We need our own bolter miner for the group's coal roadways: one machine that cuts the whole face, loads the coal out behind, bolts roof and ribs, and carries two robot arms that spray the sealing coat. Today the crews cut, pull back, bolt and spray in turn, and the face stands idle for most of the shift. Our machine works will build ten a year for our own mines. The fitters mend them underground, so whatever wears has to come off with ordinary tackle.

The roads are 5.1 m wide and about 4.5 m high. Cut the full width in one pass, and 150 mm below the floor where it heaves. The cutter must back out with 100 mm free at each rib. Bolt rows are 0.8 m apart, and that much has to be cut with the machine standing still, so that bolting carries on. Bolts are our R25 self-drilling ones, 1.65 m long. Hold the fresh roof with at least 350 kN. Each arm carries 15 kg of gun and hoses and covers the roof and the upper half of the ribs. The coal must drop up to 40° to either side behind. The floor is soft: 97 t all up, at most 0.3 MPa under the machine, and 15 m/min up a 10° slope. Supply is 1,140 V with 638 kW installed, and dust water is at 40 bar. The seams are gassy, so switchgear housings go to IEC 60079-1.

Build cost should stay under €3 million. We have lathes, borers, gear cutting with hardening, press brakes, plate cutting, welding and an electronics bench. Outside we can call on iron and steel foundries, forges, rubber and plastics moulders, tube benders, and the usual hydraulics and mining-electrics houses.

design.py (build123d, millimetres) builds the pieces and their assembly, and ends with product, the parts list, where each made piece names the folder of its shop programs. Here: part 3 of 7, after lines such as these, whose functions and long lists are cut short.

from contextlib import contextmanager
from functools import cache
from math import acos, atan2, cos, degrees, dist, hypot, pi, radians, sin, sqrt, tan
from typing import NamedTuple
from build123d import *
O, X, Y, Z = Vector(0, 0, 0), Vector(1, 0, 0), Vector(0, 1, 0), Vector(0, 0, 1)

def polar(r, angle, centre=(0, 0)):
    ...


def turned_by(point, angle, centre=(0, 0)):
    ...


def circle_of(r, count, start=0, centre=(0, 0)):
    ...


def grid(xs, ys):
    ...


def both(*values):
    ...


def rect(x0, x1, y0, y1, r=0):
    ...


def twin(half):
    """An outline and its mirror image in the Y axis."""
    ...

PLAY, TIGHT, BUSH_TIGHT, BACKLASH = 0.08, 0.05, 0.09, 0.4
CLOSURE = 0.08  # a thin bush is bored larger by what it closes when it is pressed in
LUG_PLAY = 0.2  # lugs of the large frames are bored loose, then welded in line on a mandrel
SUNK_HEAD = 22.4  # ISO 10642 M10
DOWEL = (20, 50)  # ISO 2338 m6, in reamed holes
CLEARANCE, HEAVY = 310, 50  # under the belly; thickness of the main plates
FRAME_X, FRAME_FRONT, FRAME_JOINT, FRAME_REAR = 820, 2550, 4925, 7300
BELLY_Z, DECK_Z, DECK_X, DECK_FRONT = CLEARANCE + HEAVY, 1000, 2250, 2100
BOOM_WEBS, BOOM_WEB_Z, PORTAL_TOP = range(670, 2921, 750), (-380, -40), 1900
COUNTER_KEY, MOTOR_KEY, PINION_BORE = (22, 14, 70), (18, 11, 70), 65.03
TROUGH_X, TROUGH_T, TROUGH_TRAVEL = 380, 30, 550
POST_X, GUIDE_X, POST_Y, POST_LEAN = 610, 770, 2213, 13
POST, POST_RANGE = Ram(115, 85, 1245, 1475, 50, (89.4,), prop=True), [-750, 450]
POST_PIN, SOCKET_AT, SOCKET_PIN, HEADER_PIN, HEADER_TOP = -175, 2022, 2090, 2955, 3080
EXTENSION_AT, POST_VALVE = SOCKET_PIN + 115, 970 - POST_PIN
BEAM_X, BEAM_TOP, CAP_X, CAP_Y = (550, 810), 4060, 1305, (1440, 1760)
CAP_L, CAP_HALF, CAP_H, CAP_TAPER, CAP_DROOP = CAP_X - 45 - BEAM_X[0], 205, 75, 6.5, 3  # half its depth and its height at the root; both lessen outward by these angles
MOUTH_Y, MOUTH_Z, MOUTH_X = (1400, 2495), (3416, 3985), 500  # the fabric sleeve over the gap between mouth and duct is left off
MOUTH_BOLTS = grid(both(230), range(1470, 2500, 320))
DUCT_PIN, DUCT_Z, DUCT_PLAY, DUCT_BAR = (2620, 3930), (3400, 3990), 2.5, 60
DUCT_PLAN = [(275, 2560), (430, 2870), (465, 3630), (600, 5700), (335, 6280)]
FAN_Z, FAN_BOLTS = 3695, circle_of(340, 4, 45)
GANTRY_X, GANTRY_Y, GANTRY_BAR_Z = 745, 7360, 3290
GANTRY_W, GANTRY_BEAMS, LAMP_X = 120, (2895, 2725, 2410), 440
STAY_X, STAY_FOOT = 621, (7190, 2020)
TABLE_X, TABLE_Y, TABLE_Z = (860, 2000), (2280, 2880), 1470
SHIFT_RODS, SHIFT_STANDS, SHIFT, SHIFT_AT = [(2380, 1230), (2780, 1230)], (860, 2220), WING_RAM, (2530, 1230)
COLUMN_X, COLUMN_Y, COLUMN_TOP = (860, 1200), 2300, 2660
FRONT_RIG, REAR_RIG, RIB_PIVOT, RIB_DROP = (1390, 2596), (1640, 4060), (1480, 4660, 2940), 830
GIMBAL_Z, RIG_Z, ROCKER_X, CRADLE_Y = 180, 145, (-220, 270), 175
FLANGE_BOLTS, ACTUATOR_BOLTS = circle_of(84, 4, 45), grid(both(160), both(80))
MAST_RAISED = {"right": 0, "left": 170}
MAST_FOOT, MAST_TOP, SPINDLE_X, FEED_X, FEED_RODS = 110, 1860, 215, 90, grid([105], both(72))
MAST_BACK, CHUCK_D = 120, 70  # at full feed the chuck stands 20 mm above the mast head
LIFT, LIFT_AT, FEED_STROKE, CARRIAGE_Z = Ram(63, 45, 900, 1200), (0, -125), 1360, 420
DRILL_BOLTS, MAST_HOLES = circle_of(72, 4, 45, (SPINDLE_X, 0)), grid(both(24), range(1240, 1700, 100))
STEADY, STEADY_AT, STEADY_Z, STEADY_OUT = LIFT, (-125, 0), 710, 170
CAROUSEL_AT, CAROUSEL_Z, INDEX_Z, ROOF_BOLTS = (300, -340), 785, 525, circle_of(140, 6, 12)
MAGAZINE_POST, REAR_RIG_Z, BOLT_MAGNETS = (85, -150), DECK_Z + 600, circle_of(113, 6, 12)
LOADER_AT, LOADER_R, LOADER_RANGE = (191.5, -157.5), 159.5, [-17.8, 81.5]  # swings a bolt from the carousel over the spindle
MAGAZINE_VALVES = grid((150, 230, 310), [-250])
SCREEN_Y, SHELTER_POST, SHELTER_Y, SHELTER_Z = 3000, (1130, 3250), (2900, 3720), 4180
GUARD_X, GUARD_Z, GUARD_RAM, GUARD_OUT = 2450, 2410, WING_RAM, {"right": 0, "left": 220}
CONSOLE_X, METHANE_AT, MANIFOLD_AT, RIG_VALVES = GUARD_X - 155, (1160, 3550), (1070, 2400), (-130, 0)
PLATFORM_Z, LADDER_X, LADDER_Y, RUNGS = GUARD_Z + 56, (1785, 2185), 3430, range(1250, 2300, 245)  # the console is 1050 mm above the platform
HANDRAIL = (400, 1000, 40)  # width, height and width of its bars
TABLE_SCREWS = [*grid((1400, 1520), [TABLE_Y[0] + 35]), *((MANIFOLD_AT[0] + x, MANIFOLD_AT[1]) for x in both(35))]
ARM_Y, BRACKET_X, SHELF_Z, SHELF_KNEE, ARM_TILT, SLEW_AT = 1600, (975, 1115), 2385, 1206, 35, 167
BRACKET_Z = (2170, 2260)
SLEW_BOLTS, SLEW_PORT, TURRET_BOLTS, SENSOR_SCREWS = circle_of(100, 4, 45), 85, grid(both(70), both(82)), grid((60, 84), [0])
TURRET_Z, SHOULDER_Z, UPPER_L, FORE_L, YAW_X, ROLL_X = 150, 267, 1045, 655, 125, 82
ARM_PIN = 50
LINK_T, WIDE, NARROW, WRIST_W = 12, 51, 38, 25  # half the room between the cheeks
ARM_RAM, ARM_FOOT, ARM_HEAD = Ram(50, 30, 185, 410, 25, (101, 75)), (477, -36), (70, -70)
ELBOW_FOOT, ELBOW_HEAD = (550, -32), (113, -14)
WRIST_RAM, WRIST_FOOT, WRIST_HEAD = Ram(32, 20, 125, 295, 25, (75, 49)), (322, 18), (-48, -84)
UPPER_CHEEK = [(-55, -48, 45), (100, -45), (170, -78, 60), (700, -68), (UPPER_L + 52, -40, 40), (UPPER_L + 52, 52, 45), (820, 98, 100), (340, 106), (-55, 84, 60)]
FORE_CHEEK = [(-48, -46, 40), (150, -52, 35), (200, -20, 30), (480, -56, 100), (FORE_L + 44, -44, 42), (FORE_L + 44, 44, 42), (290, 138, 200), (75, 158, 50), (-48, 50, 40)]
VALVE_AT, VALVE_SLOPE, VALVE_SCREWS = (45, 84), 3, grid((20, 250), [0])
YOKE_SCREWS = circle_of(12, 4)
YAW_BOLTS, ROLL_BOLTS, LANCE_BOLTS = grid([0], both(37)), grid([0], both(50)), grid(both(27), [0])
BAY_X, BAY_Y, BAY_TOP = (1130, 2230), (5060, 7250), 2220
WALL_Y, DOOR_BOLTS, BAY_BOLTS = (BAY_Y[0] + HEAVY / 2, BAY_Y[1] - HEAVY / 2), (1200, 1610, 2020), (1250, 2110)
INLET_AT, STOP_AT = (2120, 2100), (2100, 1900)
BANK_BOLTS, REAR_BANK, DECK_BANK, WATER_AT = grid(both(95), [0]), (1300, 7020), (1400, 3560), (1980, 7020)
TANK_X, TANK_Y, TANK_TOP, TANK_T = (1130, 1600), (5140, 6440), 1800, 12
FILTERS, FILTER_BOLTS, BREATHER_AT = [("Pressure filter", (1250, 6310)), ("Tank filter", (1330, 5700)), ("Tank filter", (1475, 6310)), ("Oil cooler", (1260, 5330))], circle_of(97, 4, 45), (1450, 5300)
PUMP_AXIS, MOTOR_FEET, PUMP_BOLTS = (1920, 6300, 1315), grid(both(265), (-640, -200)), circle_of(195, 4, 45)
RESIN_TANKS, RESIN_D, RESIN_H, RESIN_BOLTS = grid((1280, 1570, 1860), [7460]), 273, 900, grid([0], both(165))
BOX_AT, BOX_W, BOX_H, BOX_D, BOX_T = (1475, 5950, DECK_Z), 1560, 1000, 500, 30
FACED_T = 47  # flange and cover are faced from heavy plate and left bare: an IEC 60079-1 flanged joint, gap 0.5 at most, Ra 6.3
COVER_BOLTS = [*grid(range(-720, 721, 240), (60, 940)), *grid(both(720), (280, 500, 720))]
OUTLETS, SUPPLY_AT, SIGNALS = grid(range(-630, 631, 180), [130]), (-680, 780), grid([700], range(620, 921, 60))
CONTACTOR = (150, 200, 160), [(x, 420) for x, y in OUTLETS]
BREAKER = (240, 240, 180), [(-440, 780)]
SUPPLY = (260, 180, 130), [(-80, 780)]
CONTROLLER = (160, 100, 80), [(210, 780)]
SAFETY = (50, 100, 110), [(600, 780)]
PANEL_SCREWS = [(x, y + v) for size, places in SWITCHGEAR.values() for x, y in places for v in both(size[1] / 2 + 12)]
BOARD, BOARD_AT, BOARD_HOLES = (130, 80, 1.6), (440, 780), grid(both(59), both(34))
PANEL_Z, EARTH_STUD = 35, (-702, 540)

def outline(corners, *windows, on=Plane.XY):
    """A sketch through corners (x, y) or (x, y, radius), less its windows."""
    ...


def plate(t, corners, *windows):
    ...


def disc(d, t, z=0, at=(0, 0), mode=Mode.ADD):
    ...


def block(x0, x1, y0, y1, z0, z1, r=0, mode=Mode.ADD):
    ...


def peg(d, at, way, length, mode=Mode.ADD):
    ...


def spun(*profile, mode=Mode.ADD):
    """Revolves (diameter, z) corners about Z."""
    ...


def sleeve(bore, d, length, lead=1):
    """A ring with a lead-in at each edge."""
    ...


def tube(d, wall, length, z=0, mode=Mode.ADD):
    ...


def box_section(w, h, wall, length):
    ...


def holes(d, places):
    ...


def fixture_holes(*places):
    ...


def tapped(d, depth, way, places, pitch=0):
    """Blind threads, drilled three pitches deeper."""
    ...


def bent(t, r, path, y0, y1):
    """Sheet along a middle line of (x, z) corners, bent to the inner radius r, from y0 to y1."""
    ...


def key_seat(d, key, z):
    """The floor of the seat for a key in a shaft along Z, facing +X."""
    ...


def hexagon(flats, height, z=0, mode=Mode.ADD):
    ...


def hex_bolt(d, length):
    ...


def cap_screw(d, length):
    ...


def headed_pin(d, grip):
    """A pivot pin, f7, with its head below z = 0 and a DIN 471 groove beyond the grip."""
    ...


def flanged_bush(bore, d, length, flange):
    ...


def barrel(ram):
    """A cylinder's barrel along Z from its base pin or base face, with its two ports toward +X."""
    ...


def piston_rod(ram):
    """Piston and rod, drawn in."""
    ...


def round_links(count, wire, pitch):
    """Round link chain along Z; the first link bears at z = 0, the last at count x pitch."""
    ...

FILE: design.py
@cache
def make_post_socket():
    with BuildPart() as socket:
        spun((POST.rod + 2.2, 0), (122, 0), (126, 2), (126, 240), (POST.rod + 0.2, 240), (POST.rod + 0.2, 1))
        peg(POST.pin, (-70, 0, SOCKET_PIN - SOCKET_AT), X, 140, Mode.SUBTRACT)
    return socket.part


@cache
def make_socket_cone():
    with BuildPart() as cone:
        spun((POST.rod + 0.2, 0), (126, 0), (126, 30), (96, 110), (POST.rod + 0.2, 110))
    return cone.part


@cache
def make_post_extension():
    with BuildPart() as extension:
        tube(POST.rod, 12, HEADER_PIN - EXTENSION_AT + 60)
        peg(POST.pin, (0, -50, HEADER_PIN - EXTENSION_AT), Y, 100, Mode.SUBTRACT)
    return extension.part


@cache
def make_guide_foot():
    with BuildPart() as foot:
        plate(HEAVY, [(FRAME_X - GUIDE_X, -110), (FRAME_X - GUIDE_X, 110), (-70, 70, 40), (-70, -70, 40)])
    return foot.part


@cache
def make_canopy_guide_rod():
    with BuildPart() as rod:
        disc(60, 2600)
    return rod.part


@cache
def make_guide_tube():
    with BuildPart() as piece:
        tube(77, 8, HEADER_PIN - 400)
        peg(25, (0, -50, HEADER_PIN - 450), Y, 100, Mode.SUBTRACT)
    return piece.part


@cache
def make_curtain_bracket():
    with BuildPart() as bracket:
        plate(200, [(0, 0), (60, 0), (60, 6), (6, 6), (6, 60), (0, 60)])
        for z in (35, 100, 165):
            peg(20, (-1, 36, z), X, 8, Mode.SUBTRACT)
    return bracket.part


@cache
def make_header_lug():
    with BuildPart() as lug:
        gap = GUIDE_X - POST_X
        plate(20, [(-52, 75), (-52, -52, 40), (52, -52, 40), (52, 45), (gap - 45, 45), (gap - 45, -42, 30), (gap + 45, -42, 30), (gap + 45, 75)])
        holes(POST.pin + LUG_PLAY, [(0, 0)])
        holes(25, [(gap, 0)])
    return lug.part


@cache
def make_header():
    with BuildPart() as header:
        plate(HEAVY, rect(-65, 235, -125, 110, 12))
        holes(16, [(80, -100)])
    return header.part


@cache
def make_canopy_nozzle():
    with BuildPart() as nozzle:
        spun((0, -20), (16, -20), (16, 0), (50, 0), (50, 110), (26, 125), (26, 160), (8, 200), (0, 200))
    return nozzle.part


def header_seat():
    middle = polar(HEADER_TOP, 90 + POST_LEAN, (POST_Y, DECK_Z))
    return [polar(r, POST_LEAN, middle) for r in (-110, 112)]


@cache
def make_canopy_beam():
    with BuildPart() as beam:
        front, rear = header_seat()
        plate(20, [front, rear, (1700, 3900, 30), (DUCT_PIN[0] + 60, 3870, 50), (DUCT_PIN[0] + 60, BEAM_TOP, 50), (front[0], BEAM_TOP)])
        holes(25, [DUCT_PIN])
    return beam.part


@cache
def make_canopy_wedge():
    with BuildPart() as wedge:
        front, rear = header_seat()
        plate(20, [front, rear, (CAP_Y[1], BEAM_TOP - 12), (CAP_Y[1], BEAM_TOP), (front[0], BEAM_TOP)])
    return wedge.part


@cache
def make_canopy_roof():
    with BuildPart() as roof:
        bent(10, 25, twin([(BEAM_X[0] - 2.2, 4045), (445, 4095)]), *MOUTH_Y)
    return roof.part


def cap_plan(length, extra=0, r=0):
    root, tip = (CAP_HALF + extra - x * tan(radians(CAP_TAPER)) for x in (0, length))
    return [(0, -root, r), (length, -tip, r), (length, tip, r), (0, root, r)]


@cache
def make_cap_floor():
    with BuildPart() as piece:
        plate(10, cap_plan(CAP_L))
        holes(18, grid((460, 540, 620), [0]))
    return piece.part


@cache
def make_cap_rib():
    with BuildPart() as piece:
        plate(20, [(0, 0), (CAP_L, 0), (CAP_L, CAP_H - 0.3 - CAP_L * tan(radians(CAP_DROOP))), (0, CAP_H - 0.3)])
    return piece.part


@cache
def make_cap_plate():
    with BuildPart() as piece:
        plate(15, cap_plan(CAP_L + 100, 8, 20))
    return piece.part


@cache
def make_mouth_hanger():
    with BuildPart() as hanger:
        plate(10, rect(*MOUTH_Y, MOUTH_Z[1] + 10, 4090))
    return hanger.part


@cache
def make_mouth_top():
    with BuildPart() as top:
        plate(10, rect(-260, 260, *MOUTH_Y))
        holes(10, MOUTH_BOLTS)
    return top.part


@cache
def make_mouth_floor():
    with BuildPart() as floor:
        plate(10, rect(-260, 260, *MOUTH_Y, 10), *(rect(-100, 100, y, y + 14, 6) for y in range(1600, 2400, 130)))
        holes(10, MOUTH_BOLTS)
    return floor.part


@cache
def make_mouth_wall():
    with BuildPart() as wall:
        bent(8, 236, [(195, MOUTH_Z[0] + 4), (MOUTH_X, MOUTH_Z[0] + 4), (MOUTH_X, MOUTH_Z[1] - 4), (195, MOUTH_Z[1] - 4)], *MOUTH_Y)
        holes(11, [(*p, MOUTH_Z[0]) for p in MOUTH_BOLTS if p[0] > 0])
    return wall.part


@cache
def make_clamp_tab():
    with BuildPart() as tab:
        plate(10, rect(-24, 24, -65, 65, 4))
        holes(11, [(0, 0)])
    return tab.part


@cache
def make_mouth_chain():
    with BuildPart() as chain:
        round_links(15, 7, 37)
        for z in (-7.01, 558.01):
            block(-12, 12, -12, 12, z, z + 4)
    return chain.part


@cache
def make_duct_floor():
    with BuildPart() as piece:
        plate(5, twin([(x + 12, y) for x, y in DUCT_PLAN]))
    return piece.part


@cache
def make_duct_side():
    with BuildPart() as piece:
        first, *corners, last = DUCT_PLAN
        bent(5, 12, [(first[0] + 0.65, first[1] + 1.3), *corners, (last[0], last[1] - 1.1)], DUCT_Z[0] + 5, DUCT_Z[1] - 5)
        run = Vector(corners[0][0] - first[0], 0, corners[0][1] - first[1])
        wall = Plane(Vector(first[0], sum(DUCT_Z) / 2, first[1]) + run * ((DUCT_PIN[0] - first[1]) / run.Z), x_dir=run, z_dir=run.cross(Y))
        for v in both(DUCT_PIN[1] - sum(DUCT_Z) / 2):  # the upper window takes the cross bar, the lower drains the duct
            extrude(outline(rect(-36, 36, *(v + z for z in both(DUCT_BAR / 2 + 0.03))), on=wall), 5, both=True, mode=Mode.SUBTRACT)
    return piece.part


@cache
def make_duct_collar():
    with BuildPart() as collar:
        plate(10, rect(-508, 508, DUCT_Z[0] - 8, DUCT_Z[1] + 8, 240), rect(-268, 268, DUCT_Z[0] + 25, DUCT_Z[1] - 25, 40))
    return collar.part


@cache
def make_duct_band():
    with BuildPart() as band:
        block(-30, 30, -6, 6, -480, 480)
    return band.part


@cache
def make_duct_end():
    with BuildPart() as end:
        plate(25, rect(-420, 420, DUCT_Z[0] - 20, DUCT_Z[1] + 20, 30))
        holes(540, [(0, FAN_Z)])
        holes(16, [(x, FAN_Z + z) for x, z in FAN_BOLTS])
    return end.part


@cache
def make_duct_boss():
    with BuildPart() as piece:
        half = BEAM_X[0] - DUCT_PLAY
        Box(DUCT_BAR, DUCT_BAR, 2 * half)
        for way in (Z, -Z):
            tapped(20, 32, way, [way * -half])
    return piece.part


@cache
def make_shoulder_screw():
    with BuildPart() as screw:
        spun((0, -27), (20, -27), (20, 0), (25 - PLAY, 0), (25 - PLAY, 120), (36, 120), (36, 136), (0, 136))
        hexagon(12, 10, 128, Mode.SUBTRACT)
    return screw.part


@cache
def make_duct_runner():
    with BuildPart() as runner:
        plate(15, [(6305, 3400), (7000, GANTRY_BAR_Z - 80, 200), (7650, GANTRY_BAR_Z - 80, 60), (7650, GANTRY_BAR_Z + 110, 60), (6305, 3850)], rect(7080, 7590, GANTRY_BAR_Z - 30.2, GANTRY_BAR_Z + 30.2, 30))
    return runner.part


@cache
def make_duct_grille():
    with BuildPart() as piece:
        plate(10, twin([(380, 0), (380, 500), (290, 860, 80)]), *(rect(x, x + 160, y, y + 120, 20) for x, y in grid((-185, 25), range(70, 700, 190))))
    return piece.part


@cache
def make_scrubber():
    with BuildPart() as scrubber:
        spun((540, 0), (640, 0), (640, 900), (670, 900), (670, 940), (640, 940), (640, 1700), (620, 1700), (620, 20), (540, 20))
        plate(20, rect(-300, 300, -300, 300, 40), circle_of(290, 12))
        spun((0, 500), (60.1, 500), (60.1, 400), (300, 400), (300, 1000), (0, 1000))
        block(-315, 315, -10, 10, 600, 900)
        holes(17.5, FAN_BOLTS)
    return scrubber.part


@cache
def make_scrubber_impeller():
    with BuildPart() as impeller:
        spun((0, 260), (200, 260), (300, 310), (300, 399.9), (60, 399.9), (60, 499.9), (0, 499.9))
        with Locations(*(Rot(0, 0, 45 * k) * Pos(220, 0, 352) for k in range(8))):
            Box(160, 6, 80)
    return impeller.part


@cache
def make_gantry_beam():
    with BuildPart() as piece:
        box_section(GANTRY_W, GANTRY_W, 10, 2 * GANTRY_X + GANTRY_W)
        for x in both(LAMP_X):
            peg(12, (0, GANTRY_W / 2 - 11, GANTRY_X + GANTRY_W / 2 + x), Y, 12, Mode.SUBTRACT)
    return piece.part


@cache
def make_gantry_bar():
    with BuildPart() as piece:
        disc(60, 2 * GANTRY_X - GANTRY_W)
    return piece.part


@cache
def make_floodlight():
    with BuildPart() as floodlight:
        spun((0, -10), (12, -10), (12, 0), (50, 0), (50, 50), (0, 50))
        peg(170, (0, -70, 125), Y, 150)
        peg(130, (0, -70, 125), Y, 12, Mode.SUBTRACT)
    return floodlight.part


@cache
def make_stay_lug():
    with BuildPart() as lug:
        plate(20, twin([(55, PORTAL_TOP + 40 - STAY_FOOT[1]), (35, 40, 30)]))
        holes(25, [(0, 0)])
    return lug.part


@cache
def make_stay_sleeve():
    with BuildPart() as sleeve:
        tube(90, 6, 3200, -45)
        peg(25, (-50, 0, 0), X, 100, Mode.SUBTRACT)
    return sleeve.part


@cache
def make_shift_stand():
    with BuildPart() as stand:
        plate(TROUGH_T, [(2380, DECK_Z), (TABLE_Y[1] + 20, DECK_Z), (TABLE_Y[1] - 20, 1320, 50), (2320, 1320, 50), (2320, 1165, 10), (2380, 1165, 5)])
        holes(25, SHIFT_RODS)
        holes(13.5, [(SHIFT_AT[0] + y, SHIFT_AT[1]) for y in both(0.35 * SHIFT.bore)])
    return stand.part


@cache
def make_shift_rod():
    with BuildPart() as rod:
        length = SHIFT_STANDS[1] - SHIFT_STANDS[0] - TROUGH_T
        disc(100, length)
        tapped(24, 36, Z, [O])
        tapped(24, 36, -Z, [Z * length])
    return rod.part


@cache
def make_drill_table():
    with BuildPart() as piece:
        (x0, x1), (y0, y1) = TABLE_X, TABLE_Y
        plate(TROUGH_T, [(x0, y0, 20), (1660, y0, 20), (1660, y0 + 100, 20), (x1, y0 + 100, 20), (x1, y1, 20), (x0, y1, 20)])
        holes(13.5, TABLE_SCREWS)
    return piece.part


@cache
def make_hanger():
    with BuildPart() as piece:
        plate(HEAVY, [(TABLE_Y[0], TABLE_Z - TROUGH_T), (TABLE_Y[0], 1125, 80), (TABLE_Y[1], 1125, 80), (TABLE_Y[1], TABLE_Z - TROUGH_T)])
        holes(120, SHIFT_RODS)
        holes(126, [SHIFT_AT])
        holes(17.5, [(sum(TABLE_Y) - SHIFT_AT[0], SHIFT_AT[1])])  # takes the rod when the hanger is turned round
        fixture_holes(*grid((2380, 2780), [1380]))
    return piece.part


@cache
def make_flat_rib():
    with BuildPart() as rib:
        block(-10, 10, -25, 25, 0, TABLE_Y[1] - TABLE_Y[0] - 10)
    return rib.part


@cache
def make_column_face():
    with BuildPart() as face:
        plate(20, [(COLUMN_X[0], TABLE_Z), (COLUMN_X[1] + 70, TABLE_Z), (COLUMN_X[1], 1750), (COLUMN_X[1] - 15, COLUMN_TOP), (COLUMN_X[0] + 15, COLUMN_TOP)],
              rect(1005, 1130, 1550, 1770, 30), rect(1002, 1113, 1820, 2120, 30))
    return face.part


@cache
def make_column_side():
    with BuildPart() as side:
        plate(20, [(COLUMN_Y + 20, TABLE_Z), (COLUMN_Y + 420, TABLE_Z), (COLUMN_Y + 170, COLUMN_TOP), (COLUMN_Y + 20, COLUMN_TOP)], rect(COLUMN_Y + 70, COLUMN_Y + 220, 1600, 2050, 40))
    return side.part


@cache
def make_column_cap():
    with BuildPart() as cap:
        x0, x1 = COLUMN_X[0] + 10, COLUMN_X[1] - 10
        plate(25, [(x, COLUMN_Y + y, 10) for x, y in ((x0, -20), (x1, -20), (x1, 115), (x1 - 75, 190), (x0, 190))])
        holes(12, grid((945, 1135), [COLUMN_Y + 80]))
    return cap.part


@cache
def make_valve_bank():
    with BuildPart() as bank:
        block(-115, 115, -70, 70, 0, 15)
        block(-78, 78, -70, 70, 0, 330, 8)
        for z in range(45, 320, 38):
            peg(30, (0, -115, z), Y, 230)
        holes(13.5, grid(both(95), [0]))
    return bank.part


@cache
def make_bracket_side():
    with BuildPart() as piece:
        plate(25, [(ARM_Y - 150, BRACKET_Z[0]), (COLUMN_Y - 200, 2120, 200), (COLUMN_Y - 40, 2010), (COLUMN_Y, 2010), (COLUMN_Y, BRACKET_Z[1]), (ARM_Y - 150, BRACKET_Z[1])])
    return piece.part


@cache
def make_bracket_rib():
    with BuildPart() as piece:
        plate(10, rect(*BRACKET_X, *BRACKET_Z))
    return piece.part


@cache
def make_bracket_top():
    with BuildPart() as piece:
        x0, x1 = BRACKET_X[0] - 78, BRACKET_X[1] + 45
        plate(20, [(x0, COLUMN_Y), (x0, ARM_Y - 165, 25), (1315, ARM_Y - 165), (1315, ARM_Y + 165), (x1, ARM_Y + 320), (x1, COLUMN_Y)])
    return piece.part


@cache
def make_shelf_cheek():
    with BuildPart() as cheek:
        knee = (SHELF_KNEE + 20 * tan(radians(ARM_TILT / 2)), SHELF_Z - 20)
        x, z = BRACKET_X[0] - 47, BRACKET_Z[1] + 20
        plate(25, [(x, z), (1310, z), (1465, 2395), (1465, 2440), (1640, 2460), (1640, 2505), polar(315, ARM_TILT, knee), (*knee, 60), (x, SHELF_Z - 20)])
    return cheek.part


@cache
def make_arm_shelf():
    with BuildPart() as shelf:
        knee = (SHELF_KNEE + 10 * tan(radians(ARM_TILT / 2)), SHELF_Z - 10)
        bent(20, 40, [(BRACKET_X[0] - 48, knee[1]), knee, polar(325, ARM_TILT, knee)], -160, 160)
        under = (sin(radians(ARM_TILT)), 0, -cos(radians(ARM_TILT)))
        for u, y in SLEW_BOLTS:
            x, z = polar(SLEW_AT + u, ARM_TILT, (SHELF_KNEE, SHELF_Z))
            peg(13.5, (x, y, z), under, 20, Mode.SUBTRACT)
        x, z = polar(SLEW_AT + SLEW_PORT, ARM_TILT, (SHELF_KNEE, SHELF_Z))
        extrude(outline(rect(-36, 36, -36, 36, 30), on=Plane((x, 0, z), x_dir=Y, z_dir=under)), 20, dir=under, mode=Mode.SUBTRACT)
    return shelf.part

@cache
def make_drag_chain():
    with BuildPart() as chain:
        joints = [(1500, 1570), (1660, 1565), (1820, 1555), (1980, 1540), (2138, 1515), (2278, 1438), (2372, 1308), (2362, 1148), (2225, 1066), (2065, 1066)]
        links = [outline([turned_by(p[:2], degrees(atan2(b[1] - a[1], b[0] - a[0])), a) + (50,) for p in rect(-55, dist(a, b) + 55, -62, 62)]).face() for a, b in zip(joints, joints[1:])]
        extrude([link.moved(Pos(Z=side * (47 + 5 * (k % 2)))) for k, link in enumerate(links) for side in (-1, 1)], 2.5, both=True)
        with Locations(*joints):
            Cylinder(22, 118)
        extrude(outline([(1370, TABLE_Z), (1550, TABLE_Z), (1550, 1530), (1500, 1560), (1370, 1520)]), 45, both=True)
        tapped(12, 27, Y, [(x, TABLE_Z, 0) for x in (1400, 1520)])
    return chain.part


@cache
def make_hose_bulkhead():
    with BuildPart() as bulkhead:
        plate(25, rect(0, 215, -70, 20, 6))
        holes(24, grid(range(40, 200, 36), [-35]))
    return bulkhead.part


@cache
def make_bulkhead_union():
    with BuildPart() as union:
        spun((12.5, -122), (20, -122), (20, -25), (24, -25), (24, 0), (33, 0), (33, 58), (12.5, 58))
    return union.part


@cache
def make_rig_foot():
    with BuildPart() as piece:
        plate(40, rect(-170, 125, -190, CRADLE_Y, 20))
        holes(12, [RIG_VALVES])
        holes(13.5, [(0, LIFT_AT[1] + y) for y in both(0.35 * LIFT.bore)])
    return piece.part


@cache
def make_rig_post():
    with BuildPart() as post:
        box_section(100, 100, 10, MAST_TOP - 60)
    return post.part


@cache
def make_mast():
    with BuildPart() as piece:
        box_section(112, 112, 5, MAST_TOP - MAST_FOOT)
        for x, z in MAST_HOLES:
            peg(22, (x, -50, z), -Y, 7, Mode.SUBTRACT)
    return piece.part


@cache
def make_mast_shoe():
    with BuildPart() as shoe:
        plate(TROUGH_T, rect(-85, 145, -105, MAST_BACK, 12), rect(-52, 52, -52, 52, 8))
        block(-60, 60, -110, -68, 0, TROUGH_T, mode=Mode.SUBTRACT)
        holes(17.5, [*FEED_RODS, (FEED_X, 0)])
    return shoe.part


def bolt_gate(start, end):
    """A gap through which the loader carries a bolt."""
    corners = [polar(LOADER_R + r, a, LOADER_AT) for r, a in ((-17, start), (28, start), (20, (start + end) / 2), (20, end), (-17, end))]
    extrude(outline(corners), TROUGH_T, dir=(0, 0, 1), mode=Mode.SUBTRACT)


@cache
def make_mast_head():
    with BuildPart() as head:
        plate(TROUGH_T, [(-70, -105, 15), (150, -105), (290, -62, 40), (290, MAST_BACK), (-70, MAST_BACK)])
        holes(17.5, [*FEED_RODS, (FEED_X, 0)])
        holes(CHUCK_D + 6, [(SPINDLE_X, 0)])
        bolt_gate(35, LOADER_RANGE[1])
    return head.part


@cache
def make_mast_back():
    with BuildPart() as piece:
        plate(12, rect(-175, 295, MAST_FOOT - TROUGH_T, MAST_TOP + TROUGH_T, 25), rect(40, 110, 170, 290, 25))
    return piece.part


@cache
def make_feed_rod():
    with BuildPart() as rod:
        disc(40, MAST_TOP - MAST_FOOT)
        tapped(16, 28, Z, [O])
        tapped(16, 28, -Z, [Z * (MAST_TOP - MAST_FOOT)])
    return rod.part


@cache
def make_lift_cylinder_barrel():
    with BuildPart() as piece:
        barrel(LIFT)
    return piece.part


@cache
def make_lift_cylinder_rod():
    with BuildPart() as rod:
        piston_rod(LIFT)
    return rod.part


@cache
def make_feed_cylinder():
    with BuildPart() as cylinder:
        block(-25, 25, -28, 28, 0, MAST_TOP - MAST_FOOT, 8)
        tapped(16, 28, Z, [O])
        tapped(16, 28, -Z, [Z * (MAST_TOP - MAST_FOOT)])
    return cylinder.part


@cache
def make_feed_runner():
    with BuildPart() as runner:
        plate(90, rect(-30, 48, -40, 40, 4), rect(-25.1, 25.1, -28.1, 28.1, 8))
        tapped(12, 27, -Z, [(37, y, 90) for y in both(22)])
    return runner.part


@cache
def make_feed_carriage():
    with BuildPart() as carriage:
        plate(TROUGH_T, [(62, -115, 15), (170, -115), (300, -75, 40), (300, 75, 40), (170, 115), (62, 115, 15), (62, 30), (FEED_X + 26, 30), (FEED_X + 26, -30), (62, -30)])
        holes(50, FEED_RODS)
        holes(96, [(SPINDLE_X, 0)])
        holes(13.5, [*DRILL_BOLTS, *grid([FEED_X + 37], both(22))])
    return carriage.part


@cache
def make_feed_bush():
    with BuildPart() as bush:
        flanged_bush(40.1 + CLOSURE, 50, 90, 30)
    return bush.part


@cache
def make_drill_head():
    with BuildPart() as head:
        spun((0, -270), (110, -270), (110, -150), (150, -140), (150, -40), (170, -40), (170, 0), (60.1, 0), (60.1, -100), (0, -100))
        block(-90, -74, -60, 60, -280, 1, mode=Mode.SUBTRACT)
        tapped(12, 27, -Z, [(x - SPINDLE_X, y, 0) for x, y in DRILL_BOLTS])
    return head.part


@cache
def make_drill_spindle():
    with BuildPart() as spindle:
        spun((0, -99.9), (60, -99.9), (60, 0.1), (90, 0.1), (90, 45), (CHUCK_D, 55), (CHUCK_D, 130), (0, 130))
        hexagon(41, 40, 90, Mode.SUBTRACT)  # takes the 41 mm nut of an R25 self-drilling bolt
    return spindle.part


@cache
def make_cylinder_lug():
    with BuildPart() as lug:
        plate(25, rect(STEADY_AT[0] - 45, -56, -44, 44))
        holes(17.5, [STEADY_AT])
        holes(13.5, [(STEADY_AT[0] + x, 0) for x in both(0.35 * STEADY.bore)])
    return lug.part


@cache
def make_roof_pad():
    with BuildPart() as piece:
        plate(25, rect(-70, 250, -112, 135, 12))
        holes(17.5, [(0, 0)])
    return piece.part


@cache
def make_magazine_post():
    with BuildPart() as post:
        box_section(60, 60, 5, MAST_TOP + MAST_RAISED["left"] + 5)
    return post.part


@cache
def make_magazine_frame():
    with BuildPart() as piece:
        plate(15, [(-10, 110, 30), (445, 110, 60), (480, 570, 30), (740, 585, 15), (740, 635, 15), (400, 660, 30), (400, INDEX_Z, 10), (-10, INDEX_Z)],
              *(rect(x, x + 60, 150, 340, 25) for x in (150, 245, 340)))
        holes(18, [(715, 610)])
    return piece.part


@cache
def make_carousel_arm():
    with BuildPart() as arm:
        x, y = CAROUSEL_AT
        plate(25, [(115, -125), (115, -180), (55, -180), (55, -240), (x - 95, y - 95, 60), (x + 95, y - 95, 60), (x + 95, y + 95, 60), (270, -125, 20)])
        holes(8, [turned_by(p, 90, at) for p in ROLL_BOLTS for at in (LOADER_AT, CAROUSEL_AT)])
        holes(60.6, [CAROUSEL_AT])
        holes(12, MAGAZINE_VALVES)
    return arm.part


@cache
def make_carousel_ring():
    with BuildPart() as ring:
        x, y = CAROUSEL_AT
        plate(TROUGH_T, [(115, -120), (115, -180), (55, -180), (x - 170, y + 60), (x - 50, y + 170), (215, -120)])
        disc(430, TROUGH_T, at=CAROUSEL_AT)
        holes(360, [CAROUSEL_AT])
        holes(30.6, [LOADER_AT])
        bolt_gate(-14, 22)
    return ring.part


@cache
def make_carousel_shaft():
    with BuildPart() as piece:
        disc(60, MAST_TOP - INDEX_Z - 290)
    return piece.part


@cache
def make_carousel_disc():
    with BuildPart() as disc:
        tube(340, 139.9, 25)
        with BuildSketch(*(Plane((1.25 * x, 1.25 * y, 0), x_dir=(x, y, 0), z_dir=Z) for x, y in ROOF_BOLTS)):
            SlotCenterToCenter(70, 25.6)
        extrude(amount=25, mode=Mode.SUBTRACT)
        holes(8, BOLT_MAGNETS)
    return disc.part


@cache
def make_loader_shaft():
    with BuildPart() as shaft:
        disc(30, MAST_TOP - CAROUSEL_Z - 200)
    return shaft.part


@cache
def make_loader_finger():
    with BuildPart() as finger:
        plate(15, [(-24, -24, 22), (22, -24, 10), (60, 0), (LOADER_R + 25, 0), (LOADER_R + 25, 40, 10), (90, 36), (-24, 24, 22)])
        holes(30.2, [(0, 0)])
        holes(25.6, [(LOADER_R, 0)])
        holes(8, [(LOADER_R, 27)])
    return finger.part


@cache
def make_gripper_magnet():
    with BuildPart() as magnet:
        disc(8, 12, -12)
        block(-15, 15, -14.49, 13, 0, 45, 2)
    return magnet.part


@cache
def make_roof_bolt():
    with BuildPart() as bolt:
        spun((0, 0), (25, 0), (25, 1635), (15, 1650), (0, 1650))
        hexagon(40.6, 45)
        holes(11, [(0, 0)])
    return bolt.part


@cache
def make_rig_cradle():
    with BuildPart() as piece:
        plate(TROUGH_T, twin([(108, -108, 100), (125, 160)]))
        holes(17.5, FLANGE_BOLTS)
        holes(80.3, [(0, 0)])
    return piece.part


@cache
def make_rig_bench():
    with BuildPart() as piece:
        half = (REAR_RIG_Z - TROUGH_T - DECK_Z) / 2
        plate(TROUGH_T, [(-360, -half), (-130, -half), (-130, 75 - half, 30), (90, 75 - half, 30), (90, -half), (600, -half), (600, half), (-360, half)])
    return piece.part


@cache
def make_tilt_stand():
    with BuildPart() as stand:
        box_section(250, 200, 12, RIB_PIVOT[2] - 150 - DECK_Z)
    return stand.part


@cache
def make_tilt_seat():
    with BuildPart() as seat:
        plate(TROUGH_T, rect(*ROCKER_X, -125, 125))
        holes(20, ACTUATOR_BOLTS)
    return seat.part


def actuator_case():
    spun((120.1, 30), (220, 30), (220, 330), (0, 330), (0, 200), (120.1, 200))
    block(-195, 195, -120, -95, 55, 285)
    for x, z in ACTUATOR_BOLTS:
        peg(22, (x, -130, 170 + z), Y, 40, Mode.SUBTRACT)


def actuator_flange():
    spun((0, 0), (210, 0), (210, 29.9), (120, 29.9), (120, 199.9), (0, 199.9))
    holes(16, FLANGE_BOLTS)


@cache
def make_tilt_actuator():
    with BuildPart() as piece:
        actuator_case()
    return piece.part


@cache
def make_tilt_flange():
    with BuildPart() as piece:
        actuator_flange()
    return piece.part


@cache
def make_rib_cradle():
    with BuildPart() as cradle:
        plate(TROUGH_T, rect(-150, 150, -RIB_DROP - 40, 130, 20))
        holes(17.5, FLANGE_BOLTS)
    return cradle.part


@cache
def make_screen():
    with BuildPart() as screen:
        windows = [rect(1310, 1640, 1790, 1980, 50), rect(1730, 2110, 1790, 1980, 50), rect(1330, 1650, 2060, 2160, 40), rect(1740, 1920, 2060, 2160, 40), rect(2000, 2120, 2060, 2250, 50)]
        plate(12, rect(1200, DECK_X - 5, DECK_Z, 2510), *windows)
    return screen.part


@cache
def make_platform_floor():
    with BuildPart() as piece:
        x, y = SHELTER_POST[0] + 125, SHELTER_Y[1]
        plate(10, [(x, SCREEN_Y), (DECK_X - 5, SCREEN_Y), (DECK_X - 5, LADDER_Y), (LADDER_X[0] - 60, LADDER_Y), (LADDER_X[0] - 60, y), (x, y)],
              *(rect(u, u + 20, 3070, 3170, 9) for u in range(1350, 2200, 100)))
    return piece.part


@cache
def make_platform_leaf():
    with BuildPart() as piece:
        front, level = SHELTER_Y[0] + 182, PLATFORM_Z + 15
        bent(6, 30, [(front, 2750), (front, level), (LADDER_Y - 5, level)], 0, 720)  # runs out with the rib guard
        for y in range(95, 600, 100):
            extrude(outline(rect(y, y + 30, 2590, 2710, 14), on=Plane.YZ.offset(front)), 5, both=True, mode=Mode.SUBTRACT)
    return piece.part


@cache
def make_side_step():
    with BuildPart() as piece:
        plate(15, [(0, -200), (140, -200, 40), (140, 200, 40), (0, 200)], rect(45, 95, -150, 150, 20))
    return piece.part


@cache
def make_handrail():
    with BuildPart() as piece:
        width, height, bar = HANDRAIL
        knee = (height - bar) / 2
        plate(20, [(0, 0), (width, 0), (width, height, 2 * bar), (0, height, 2 * bar)], *(rect(bar, width - bar, *z, bar) for z in ((100, knee), (knee + bar, height - bar))))
    return piece.part


@cache
def make_shelter_post():
    with BuildPart() as post:
        box_section(250, 200, 12, SHELTER_Z - DECK_Z)
    return post.part


@cache
def make_shelter_roof():
    with BuildPart() as roof:
        bent(10, 45, [(SHELTER_Y[0], SHELTER_Z - 80), (SHELTER_Y[0], SHELTER_Z + 5), (SHELTER_Y[1], SHELTER_Z + 5), (SHELTER_Y[1], SHELTER_Z - 80)], -560, 560)
        holes(12, [(METHANE_AT[1], y, SHELTER_Z) for y in both(1550 - METHANE_AT[0])])
    return roof.part


@cache
def make_guard_sleeve():
    with BuildPart() as sleeve:
        box_section(112, 112, 5, 950)
    return sleeve.part


@cache
def make_guard_beam():
    with BuildPart() as beam:
        box_section(100, 100, 10, 1100)
    return beam.part


@cache
def make_guard_sill():
    with BuildPart() as sill:
        plate(25, rect(SHELTER_Y[0] + 100, SHELTER_Y[1] - 60, GUARD_Z - 70, GUARD_Z + 130, 10))
        holes(17.5, [(SHELTER_POST[1] - STEADY_AT[0], GUARD_Z)])
    return sill.part


@cache
def make_guard_post():
    with BuildPart() as post:
        box_section(60, 60, 5, SHELTER_Z - GUARD_Z - 40)
    return post.part


@cache
def make_rib_guard():
    with BuildPart() as guard:
        bent(8, 40, [(GUARD_X + 4, GUARD_Z + 130), (GUARD_X + 4, SHELTER_Z - 85), (GUARD_X - 115, SHELTER_Z + 17), (GUARD_X - 850, SHELTER_Z + 17)], SHELTER_Y[0], SHELTER_Y[1])
    return guard.part


@cache
def make_guard_shield():
    with BuildPart() as shield:
        plate(6, rect(GUARD_X - 270, GUARD_X, GUARD_Z + 130, 3680, 15))
        holes(14, grid([CONSOLE_X], range(2700, 3600, 110)))
    return shield.part


@cache
def make_drill_console():
    with BuildPart() as console:
        block(-90, 90, -100, 100, 0, 110, 12)
        for at in grid((-55, -15), (-60, 0, 60)):
            disc(26, 14, 110, at)
        for y in both(45):
            disc(18, 60, 110, (45, y))
        tapped(12, 38, Z, [(0, y, 0) for y in both(55)])
    return console.part


@cache
def make_slew_base():
    with BuildPart() as base:
        spun((0, 0), (260, 0), (260, 30), (220, 30), (220, 42), (245, 42), (245, 62), (120, 62), (120, 120), (0, 120))
        tapped(12, 21, Z, [(*p, 0) for p in SLEW_BOLTS])
    return base.part


@cache
def make_slew_housing():
    with BuildPart() as housing:
        block(-125, 125, -105, 105, 62.1, TURRET_Z, 45)
        for y in both(88):
            peg(64, (-150, y, 100), X, 300)
        disc(120.1, 58, 62.1, mode=Mode.SUBTRACT)
        tapped(12, 27, -Z, [(*p, TURRET_Z) for p in TURRET_BOLTS])
    return housing.part


@cache
def make_turret_plate():
    with BuildPart() as piece:
        plate(15, rect(-115, 115, -102, 102, 30))
        holes(13.5, TURRET_BOLTS)
    return piece.part


@cache
def make_turret_cheek():
    with BuildPart() as cheek:
        foot = TURRET_Z + 15 - SHOULDER_Z
        plate(LINK_T, [(-105, foot), (108, foot), (104, -50, 20), (30, 50, 40), (-50, 50, 45)])
        holes(66.2, [(0, 0)])
        holes(ARM_RAM.pin, [ARM_HEAD])
    return cheek.part


@cache
def make_arm_boss():
    with BuildPart() as boss:
        sleeve(ARM_PIN + 6, 66, 2 * (NARROW + LINK_T))
    return boss.part


@cache
def make_arm_bush():
    with BuildPart() as bush:
        sleeve(ARM_PIN, ARM_PIN + 6 + TIGHT, 2 * WIDE - 1, 0.5)
    return bush.part


def upper_pockets(hand=1):
    """Triangles between the crossed ribs of an upper arm."""
    cross = [[(-88, 55), (88, 55), (0, 9)], [(-88, -55), (0, -9), (88, -55)], [(-108, 46), (-108, -46), (-20, 0)], [(108, 46), (20, 0), (108, -46)]]
    return [outline([(hand * (x + u), y + k * v, 5.5) for u, v in corners], on=Plane.XY.offset(LINK_T - 3)).face() for x, y, k in ((225, 18, 1.1), (760, 16, 1)) for corners in cross]


def fore_pockets(hand=1):
    """Slanted panels between the ribs of a forearm."""
    return [outline([(hand * (x + u), v, 6) for u, v in ((0, low), (48, low), (8, high), (-40, high + 10))], on=Plane.XY.offset(LINK_T - 3)).face()
            for x, low, high in ((150, 40, 125), (212, 25, 120), (385, -22, 92), (447, -30, 77), (509, -32, 62))]


@cache
def make_upper_cheek():
    with BuildPart() as cheek:
        plate(LINK_T, UPPER_CHEEK)
        holes(ARM_PIN, [(0, 0), (UPPER_L, 0)])
        holes(25, [ARM_FOOT, ELBOW_FOOT])
        holes(8, SENSOR_SCREWS)
        fixture_holes((940, 20))
        extrude(upper_pockets(), 3, dir=(0, 0, 1), mode=Mode.SUBTRACT)
    return cheek.part


@cache
def make_upper_cheek_left():
    return mirror(make_upper_cheek(), Plane.YZ)


@cache
def make_upper_back():
    with BuildPart() as back:
        bent(8, 20, [*(turned_by((x, -4), VALVE_SLOPE, VALVE_AT) for x in (-5, 295)), (815, 89), (950, 66)], -WIDE, WIDE)
        for x, z in (turned_by(p, VALVE_SLOPE, VALVE_AT) for p in VALVE_SCREWS):
            peg(8, (x, 0, z), (sin(radians(VALVE_SLOPE)), 0, -cos(radians(VALVE_SLOPE))), 8, Mode.SUBTRACT)
    return back.part


@cache
def make_fore_cheek():
    with BuildPart() as cheek:
        plate(LINK_T, FORE_CHEEK)
        holes(66.2, [(0, 0)])
        holes(25, [ELBOW_HEAD, (FORE_L, 0)])
        holes(WRIST_RAM.pin, [WRIST_FOOT])
        holes(8, [(FORE_L - x, y) for x, y in SENSOR_SCREWS])
        extrude(fore_pockets(), 3, dir=(0, 0, 1), mode=Mode.SUBTRACT)
    return cheek.part


@cache
def make_fore_cheek_left():
    return mirror(make_fore_cheek(), Plane.YZ)


@cache
def make_fore_back():
    with BuildPart() as back:
        bent(6, 15, [(5, 85), (80, 147), (290, 128), (570, 65)], -NARROW, NARROW)
    return back.part


@cache
def make_pivot_sensor():
    with BuildPart() as sensor:
        spun((0, 0), (96, 0), (96, 26), (86, 32), (0, 32))
        plate(20, [(10, -44), (100, -18, 14), (100, 18, 14), (10, 44)])
        disc(73, 16, mode=Mode.SUBTRACT)
        holes(9, SENSOR_SCREWS)
        for at in SENSOR_SCREWS:
            disc(15, 10, 10, at, Mode.SUBTRACT)
    return sensor.part


@cache
def make_arm_cylinder_barrel():
    with BuildPart() as piece:
        barrel(ARM_RAM)
    return piece.part


@cache
def make_arm_cylinder_rod():
    with BuildPart() as rod:
        piston_rod(ARM_RAM)
    return rod.part


@cache
def make_wrist_cylinder_barrel():
    with BuildPart() as piece:
        barrel(WRIST_RAM)
    return piece.part


@cache
def make_wrist_cylinder_rod():
    with BuildPart() as rod:
        piston_rod(WRIST_RAM)
    return rod.part


@cache
def make_arm_valves():
    with BuildPart() as valves:
        block(0, 290, -48, 48, 0, 12)
        block(-20, 320, -58, 58, 12, 112, 6)
        holes(9, VALVE_SCREWS)
        for at in VALVE_SCREWS:
            disc(15, 100, 12, at, Mode.SUBTRACT)
    return valves.part


@cache
def make_wrist_cheek():
    with BuildPart() as cheek:
        plate(LINK_T, [(55, -46), (55, 46), (-38, 38, 30), (-81, -98, 24), (-36, -123, 24)])
        holes(44.2, [(0, 0)])
        holes(WRIST_RAM.pin, [WRIST_HEAD])
    return cheek.part


@cache
def make_wrist_boss():
    with BuildPart() as boss:
        sleeve(31, 44, 2 * (WRIST_W + LINK_T))
    return boss.part


@cache
def make_wrist_bush():
    with BuildPart() as bush:
        sleeve(25, 31 + TIGHT, 2 * NARROW - 1, 0.5)
    return bush.part


@cache
def make_wrist_plate():
    with BuildPart() as piece:
        plate(LINK_T, rect(-42, 42, -55, 55, 8))
        holes(11, YAW_BOLTS)
    return piece.part


@cache
def make_yaw_actuator():
    with BuildPart() as actuator:
        tube(86, 22.95, 130, -65)
        block(55 + LINK_T - YAW_X, -30, -32, 32, -55, 55)
        tapped(10, 20, X, [(55 + LINK_T - YAW_X, 0, z) for _, z in YAW_BOLTS])
    return actuator.part


@cache
def make_yaw_shaft():
    with BuildPart() as shaft:
        spun((0, -71), (70, -71), (70, -65.1), (40, -65.1), (40, 65.1), (70, 65.1), (70, 71), (0, 71))
        for s in (-1, 1):
            tapped(8, 14, Z * -s, [(*p, 71 * s) for p in YOKE_SCREWS])
    return shaft.part


@cache
def make_yoke_cheek():
    with BuildPart() as cheek:
        plate(10, [(ROLL_X - LINK_T, -28), (ROLL_X - LINK_T, 28), (-45, 54, 42), (-45, -54, 42)])
        holes(9, YOKE_SCREWS)
    return cheek.part


@cache
def make_yoke_bridge():
    with BuildPart() as bridge:
        plate(LINK_T, rect(-28, 28, -81, 81))
        holes(8, ROLL_BOLTS)
    return bridge.part


@cache
def make_gerotor_motor():
    with BuildPart() as motor:
        spun((0, 0), (78, 0), (78, 110), (66, 120), (66, 150), (30.1, 150), (30.1, 90), (0, 90))
        block(-22, 22, -62, 62, 0, 10, 10)
        holes(9, ROLL_BOLTS)
    return motor.part


@cache
def make_gerotor_flange():
    with BuildPart() as flange:
        spun((0, 90.1), (30, 90.1), (30, 150.1), (76, 150.1), (76, 172), (0, 172))
        tapped(8, 13, -Z, [(*p, 172) for p in LANCE_BOLTS])
    return flange.part


@cache
def make_shaft_flange():
    with BuildPart() as flange:
        spun((0, 0), (76, 0), (76, 10), (34, 10), (34, 38), (30, 42), (0, 42))
        holes(9, LANCE_BOLTS)
    return flange.part


@cache
def make_lance_tube():
    with BuildPart() as piece:
        tube(26, 4, 382)
        peg(8.5, (0, 0, 60), Y, 20, Mode.SUBTRACT)
    return piece.part


@cache
def make_lance_boss():
    with BuildPart() as boss:
        block(-11, 11, -20, 20, 0, 12)
        holes(10, [(0, 0)])
    return boss.part


@cache
def make_mixer_valve():
    with BuildPart() as valve:
        disc(10, 11, -11)
        block(-15, 15, -32, 32, 0, 22, 5)
    return valve.part


def lance_tip_blank():
    with BuildPart() as blank:
        spun((0, 0), (24, 0), (26, 8), (26, 18), (14, 27), (14, 32), (11, 36), (11, 70), (0, 70))
    return blank.part


@cache
def make_lance_tip():
    with BuildPart() as piece:
        add(lance_tip_blank())
        holes(7.5, [(0, 0)])
    return piece.part


@cache
def make_bay_wall():
    with BuildPart() as wall:
        plate(HEAVY, rect(*BAY_X, DECK_Z, BAY_TOP), rect(1750, 2100, 1150, 1600, 60))
        holes(80, [INLET_AT])
        holes(12, [STOP_AT])
        tapped(16, 28, -X, [(BAY_X[1], z, HEAVY / 2) for z in DOOR_BOLTS])
        tapped(16, 32, -Y, [(x, BAY_TOP, HEAVY / 2) for x in BAY_BOLTS])
    return wall.part


@cache
def make_bay_cover():
    with BuildPart() as cover:
        plate(25, rect(*BAY_Y, DECK_Z + 10, BAY_TOP, 10), *(rect(y, y + 700, z, z + 30, 12) for y, z in grid((5300, 6310), range(1700, 2060, 80))))
        holes(17.5, grid(WALL_Y, DOOR_BOLTS))
    return cover.part


@cache
def make_bay_roof():
    with BuildPart() as roof:
        plate(40, rect(BAY_X[0], BAY_X[1] + 20, *BAY_Y, 15))
        holes(17.5, grid(BAY_BOLTS, WALL_Y))
    return roof.part


@cache
def make_tank_side():
    with BuildPart() as piece:
        x, y = ((high - low - TANK_T) / 2 for low, high in (TANK_X, TANK_Y))
        bent(TANK_T, 50, [(-x, TANK_T / 2 + 0.05 - y), (-x, y), (x + TANK_T / 2, y)], DECK_Z, TANK_TOP)
    return piece.part


@cache
def make_tank_lid():
    with BuildPart() as lid:
        plate(20, rect(*TANK_X, *TANK_Y))
        holes(120, [at for piece, at in FILTERS[1:]])
        holes(10, [turned_by(p, 0, at) for piece, at in FILTERS for p in FILTER_BOLTS])
        holes(24, [BREATHER_AT])
    return lid.part


@cache
def make_pressure_filter():
    with BuildPart() as filter:
        spun((0, 0), (220, 0), (220, 15), (150, 15), (150, 130), (120, 140), (120, 340), (90, 360), (0, 360))
        holes(11, FILTER_BOLTS)
    return filter.part


@cache
def make_tank_filter():
    with BuildPart() as filter:
        spun((0, -420), (118, -420), (118, 0), (220, 0), (220, 15), (150, 15), (150, 130), (130, 145), (0, 145))
        holes(11, FILTER_BOLTS)
    return filter.part


@cache
def make_oil_cooler():
    with BuildPart() as cooler:
        spun((0, -700), (118, -700), (118, 0), (220, 0), (220, 15), (150, 15), (150, 90), (0, 90))
        holes(11, FILTER_BOLTS)
    return cooler.part


@cache
def make_tank_breather():
    with BuildPart() as breather:
        spun((0, -16), (24, -16), (24, 0), (40, 0), (40, 30), (90, 35), (90, 90), (0, 100))
    return breather.part


@cache
def make_pump_motor():
    with BuildPart() as motor:
        spun((160.1, -14), (160.1, 0), (450, 0), (480, -30), (480, -850), (420, -900), (0, -900), (0, -800), (240.4, -800), (240.4, -60), (110.2, -60), (110.2, -14))
        tapped(20, 32, -Z, [(*p, 0) for p in PUMP_BOLTS])
        block(-295, 295, -315, -285, -700, -140)
        block(-150, 150, -290, -180, -680, -160)
        block(-110, 110, 200, 340, -330, -110, 15)
        for x, z in MOTOR_FEET:
            peg(26, (x, -320, z), Y, 40, Mode.SUBTRACT)
    return motor.part


@cache
def make_pump_rotor():
    with BuildPart() as rotor:
        spun((0, -799), (240, -799), (240, -61), (110, -61), (110, -16), (67, -16), (65.04, -17), (65.04, -125), (0, -125))
        block(0, 37, -MOTOR_KEY[0] / 2, MOTOR_KEY[0] / 2, -125, 0, mode=Mode.SUBTRACT)
    return rotor.part


@cache
def make_pump():
    with BuildPart() as pump:
        spun((65.2, 12), (160, 12), (160, 0), (300, 0), (300, -400), (260, -430), (0, -430), (0, -250), (100.2, -250), (100.2, -150), (65.2, -150))
        extrude(outline(rect(-170, 170, -170, 170, 25), rect(-60, 60, -60, 60)), 25, dir=(0, 0, -1))
        holes(22, PUMP_BOLTS)
    return pump.part


@cache
def make_pump_shaft():
    with BuildPart() as shaft:
        spun((0, -249.9), (100, -249.9), (100, -150.1), (65, -150.1), (65, 118), (63, 119), (0, 119))
        extrude(key_seat(65, MOTOR_KEY, 79), 20, mode=Mode.SUBTRACT)
    return shaft.part


@cache
def make_valve_block():
    with BuildPart() as piece:
        disc(12, 18, -18)
        block(-30, 30, -35, 35, 0, 150, 4)
    return piece.part


@cache
def make_drill_manifold():
    with BuildPart() as manifold:
        block(-55, 55, -55, 55, 0, 290, 5)
        tapped(12, 27, Z, [(x, 0, 0) for x in both(35)])
    return manifold.part


@cache
def make_water_unit():
    with BuildPart() as unit:
        block(-115, 115, -130, 130, 0, 15)
        block(-75, 75, -130, 130, 0, 380, 30)
        peg(50, (0, 120, 300), Y, 50)
        holes(13.5, BANK_BOLTS)
    return unit.part


@cache
def make_grease_pump():
    with BuildPart() as pump:
        spun((0, -18), (12, -18), (12, 0), (160, 0), (160, 100), (200, 120), (200, 360), (0, 370))
    return pump.part


@cache
def make_resin_tank():
    with BuildPart() as tank:
        plate(12, [(0, -215, 30), (140, -85, 60), (140, 85, 60), (0, 215, 30), (-140, 85, 60), (-140, -85, 60)])
        holes(13.5, RESIN_BOLTS)
        spun((RESIN_D - 8, 12), (RESIN_D, 12), (RESIN_D, RESIN_H + 22, 15), (0, RESIN_H + 22), (0, RESIN_H + 10), (RESIN_D - 8, RESIN_H + 10))
        for y in (-40, 80):
            disc(24, 12, RESIN_H + 10, (0, y), Mode.SUBTRACT)
    return tank.part


@cache
def make_metering_pump():
    with BuildPart() as pump:
        spun((0, -890), (18, -890), (18, -12), (24, -12), (24, 0), (70, 0), (70, 110), (110, 120), (110, 260), (0, 270))
    return pump.part


@cache
def make_enclosure_back():
    with BuildPart() as back:
        plate(BOX_T, rect(-BOX_W / 2, BOX_W / 2, 0, BOX_H))
        holes(80, [*OUTLETS, SUPPLY_AT])
        holes(20, SIGNALS)
    return back.part


@cache
def make_enclosure_top():
    with BuildPart() as top:
        plate(BOX_T, rect(-BOX_W / 2, BOX_W / 2, 0, BOX_D))
    return top.part


@cache
def make_enclosure_end():
    with BuildPart() as end:
        plate(BOX_T, rect(BOX_T, BOX_H - BOX_T, 0, BOX_D))
    return end.part


@cache
def make_enclosure_flange():
    with BuildPart() as flange:
        plate(FACED_T, rect(-BOX_W / 2, BOX_W / 2, 0, BOX_H), rect(95 - BOX_W / 2, BOX_W / 2 - 95, 95, BOX_H - 95, 30))
        tapped(16, 28, -Z, [(*p, FACED_T) for p in COVER_BOLTS])
    return flange.part


@cache
def make_enclosure_cover():
    with BuildPart() as cover:
        plate(FACED_T, rect(20 - BOX_W / 2, BOX_W / 2 - 20, 20, BOX_H - 20, 30))
        holes(17.5, COVER_BOLTS)
    return cover.part


@cache
def make_mounting_panel():
    with BuildPart() as panel:
        plate(15, rect(-720, 720, 240, 560))
        block(-600, 640, 550, 960, 0, 15)
        holes(8, [*PANEL_SCREWS, EARTH_STUD])
        holes(4, [turned_by(p, 0, BOARD_AT) for p in BOARD_HOLES])
    return panel.part


def panel_unit(w, h, deep):
    block(-w / 2, w / 2, -h / 2, h / 2, 0, deep, 4)
    block(-20, 20, -h / 2 - 24, h / 2 + 24, 0, 4, 4)
    holes(9, grid([0], both(h / 2 + 12)))


@cache
def make_vacuum_contactor():
    with BuildPart() as contactor:
        panel_unit(*CONTACTOR[0])
    return contactor.part


@cache
def make_main_breaker():
    with BuildPart() as breaker:
        panel_unit(*BREAKER[0])
    return breaker.part


@cache
def make_power_supply():
    with BuildPart() as supply:
        panel_unit(*SUPPLY[0])
    return supply.part


@cache
def make_controller():
    with BuildPart() as controller:
        panel_unit(*CONTROLLER[0])
    return controller.part


@cache
def make_safety_relay():
    with BuildPart() as relay:
        panel_unit(*SAFETY[0])
    return relay.part


@cache
def make_coil_driver_board():
    with BuildPart() as board:
        plate(BOARD[2], rect(-BOARD[0] / 2, BOARD[0] / 2, -BOARD[1] / 2, BOARD[1] / 2))
        holes(4.3, BOARD_HOLES)
    return board.part


@cache
def make_board_standoff():
    with BuildPart() as standoff:
        disc(4, 8, -8)
        hexagon(7, 15)
        disc(4, 9, 6, mode=Mode.SUBTRACT)
    return standoff.part


@cache
def make_power_socket():
    with BuildPart() as socket:
        spun((0, -70), (79.8, -70), (79.8, 0), (110, 0), (110, 60), (90, 65), (76, 110), (0, 110))
    return socket.part


@cache
def make_signal_socket():
    with BuildPart() as socket:
        spun((0, -40), (20, -40), (20, 0), (34, 0), (34, 25), (22, 45), (0, 45))
    return socket.part


@cache
def make_stop_station():
    with BuildPart() as station:
        disc(12, 18, -18)
        block(-50, 50, -50, 50, 0, 80, 8)
        spun((0, 80), (24, 80), (24, 95), (60, 95), (60, 105), (40, 113), (0, 115))
    return station.part


@cache
def make_methane_sensor():
    with BuildPart() as sensor:
        spun((0, -10), (12, -10), (12, 0), (100, 0), (100, 55), (40, 60), (40, 90), (0, 90))
    return sensor.part


@cache
def make_radio_receiver():
    with BuildPart() as receiver:
        spun((0, -10), (12, -10), (12, 0), (78, 0), (78, 80), (14, 90), (10, 200), (0, 200))
    return receiver.part


@cache
def make_bolt_m10x30():
    with BuildPart() as piece:
        hex_bolt(10, 30)
    return piece.part


@cache
def make_bolt_m16x30():
    with BuildPart() as piece:
        hex_bolt(16, 30)
    return piece.part


@cache
def make_bolt_m20x55():
    with BuildPart() as piece:
        hex_bolt(20, 55)
    return piece.part


@cache
def make_bolt_m20x110():
    with BuildPart() as piece:
        hex_bolt(20, 110)
    return piece.part


@cache
def make_bolt_m24x55():
    with BuildPart() as piece:
        hex_bolt(24, 55)
    return piece.part


@cache
def make_bolt_m24x80():
    with BuildPart() as piece:
        hex_bolt(24, 80)
    return piece.part


@cache
def make_bolt_m24x300():
    with BuildPart() as piece:
        hex_bolt(24, 300)
    return piece.part


@cache
def make_screw_m4x8():
    with BuildPart() as piece:
        cap_screw(4, 8)
    return piece.part


@cache
def make_screw_m8x20():
    with BuildPart() as piece:
        cap_screw(8, 20)
    return piece.part


@cache
def make_screw_m10x35():
    with BuildPart() as piece:
        spun((0, -35), (10, -35), (10, 5 - SUNK_HEAD / 2), (SUNK_HEAD, 0), (0, 0))
        hexagon(6, 4, -4, Mode.SUBTRACT)
    return piece.part


@cache
def make_screw_m12x40():
    with BuildPart() as piece:
        cap_screw(12, 40)
    return piece.part


@cache
def make_screw_m12x55():
    with BuildPart() as piece:
        cap_screw(12, 55)
    return piece.part


@cache
def make_screw_m16x50():
    with BuildPart() as piece:
        cap_screw(16, 50)
    return piece.part


@cache
def make_screw_m16x70():
    with BuildPart() as piece:
        cap_screw(16, 70)
    return piece.part


@cache
def make_dowel_20x50():
    with BuildPart() as dowel:
        d, length = DOWEL
        spun((0, 0), (d - 4, 0), (d, 2), (d, length - 2), (d - 4, length), (0, length))
    return dowel.part


@cache
def make_pin_25x74():
    with BuildPart() as piece:
        headed_pin(25, 74)
    return piece.part


@cache
def make_pin_25x100():
    with BuildPart() as piece:
        headed_pin(25, 100)
    return piece.part
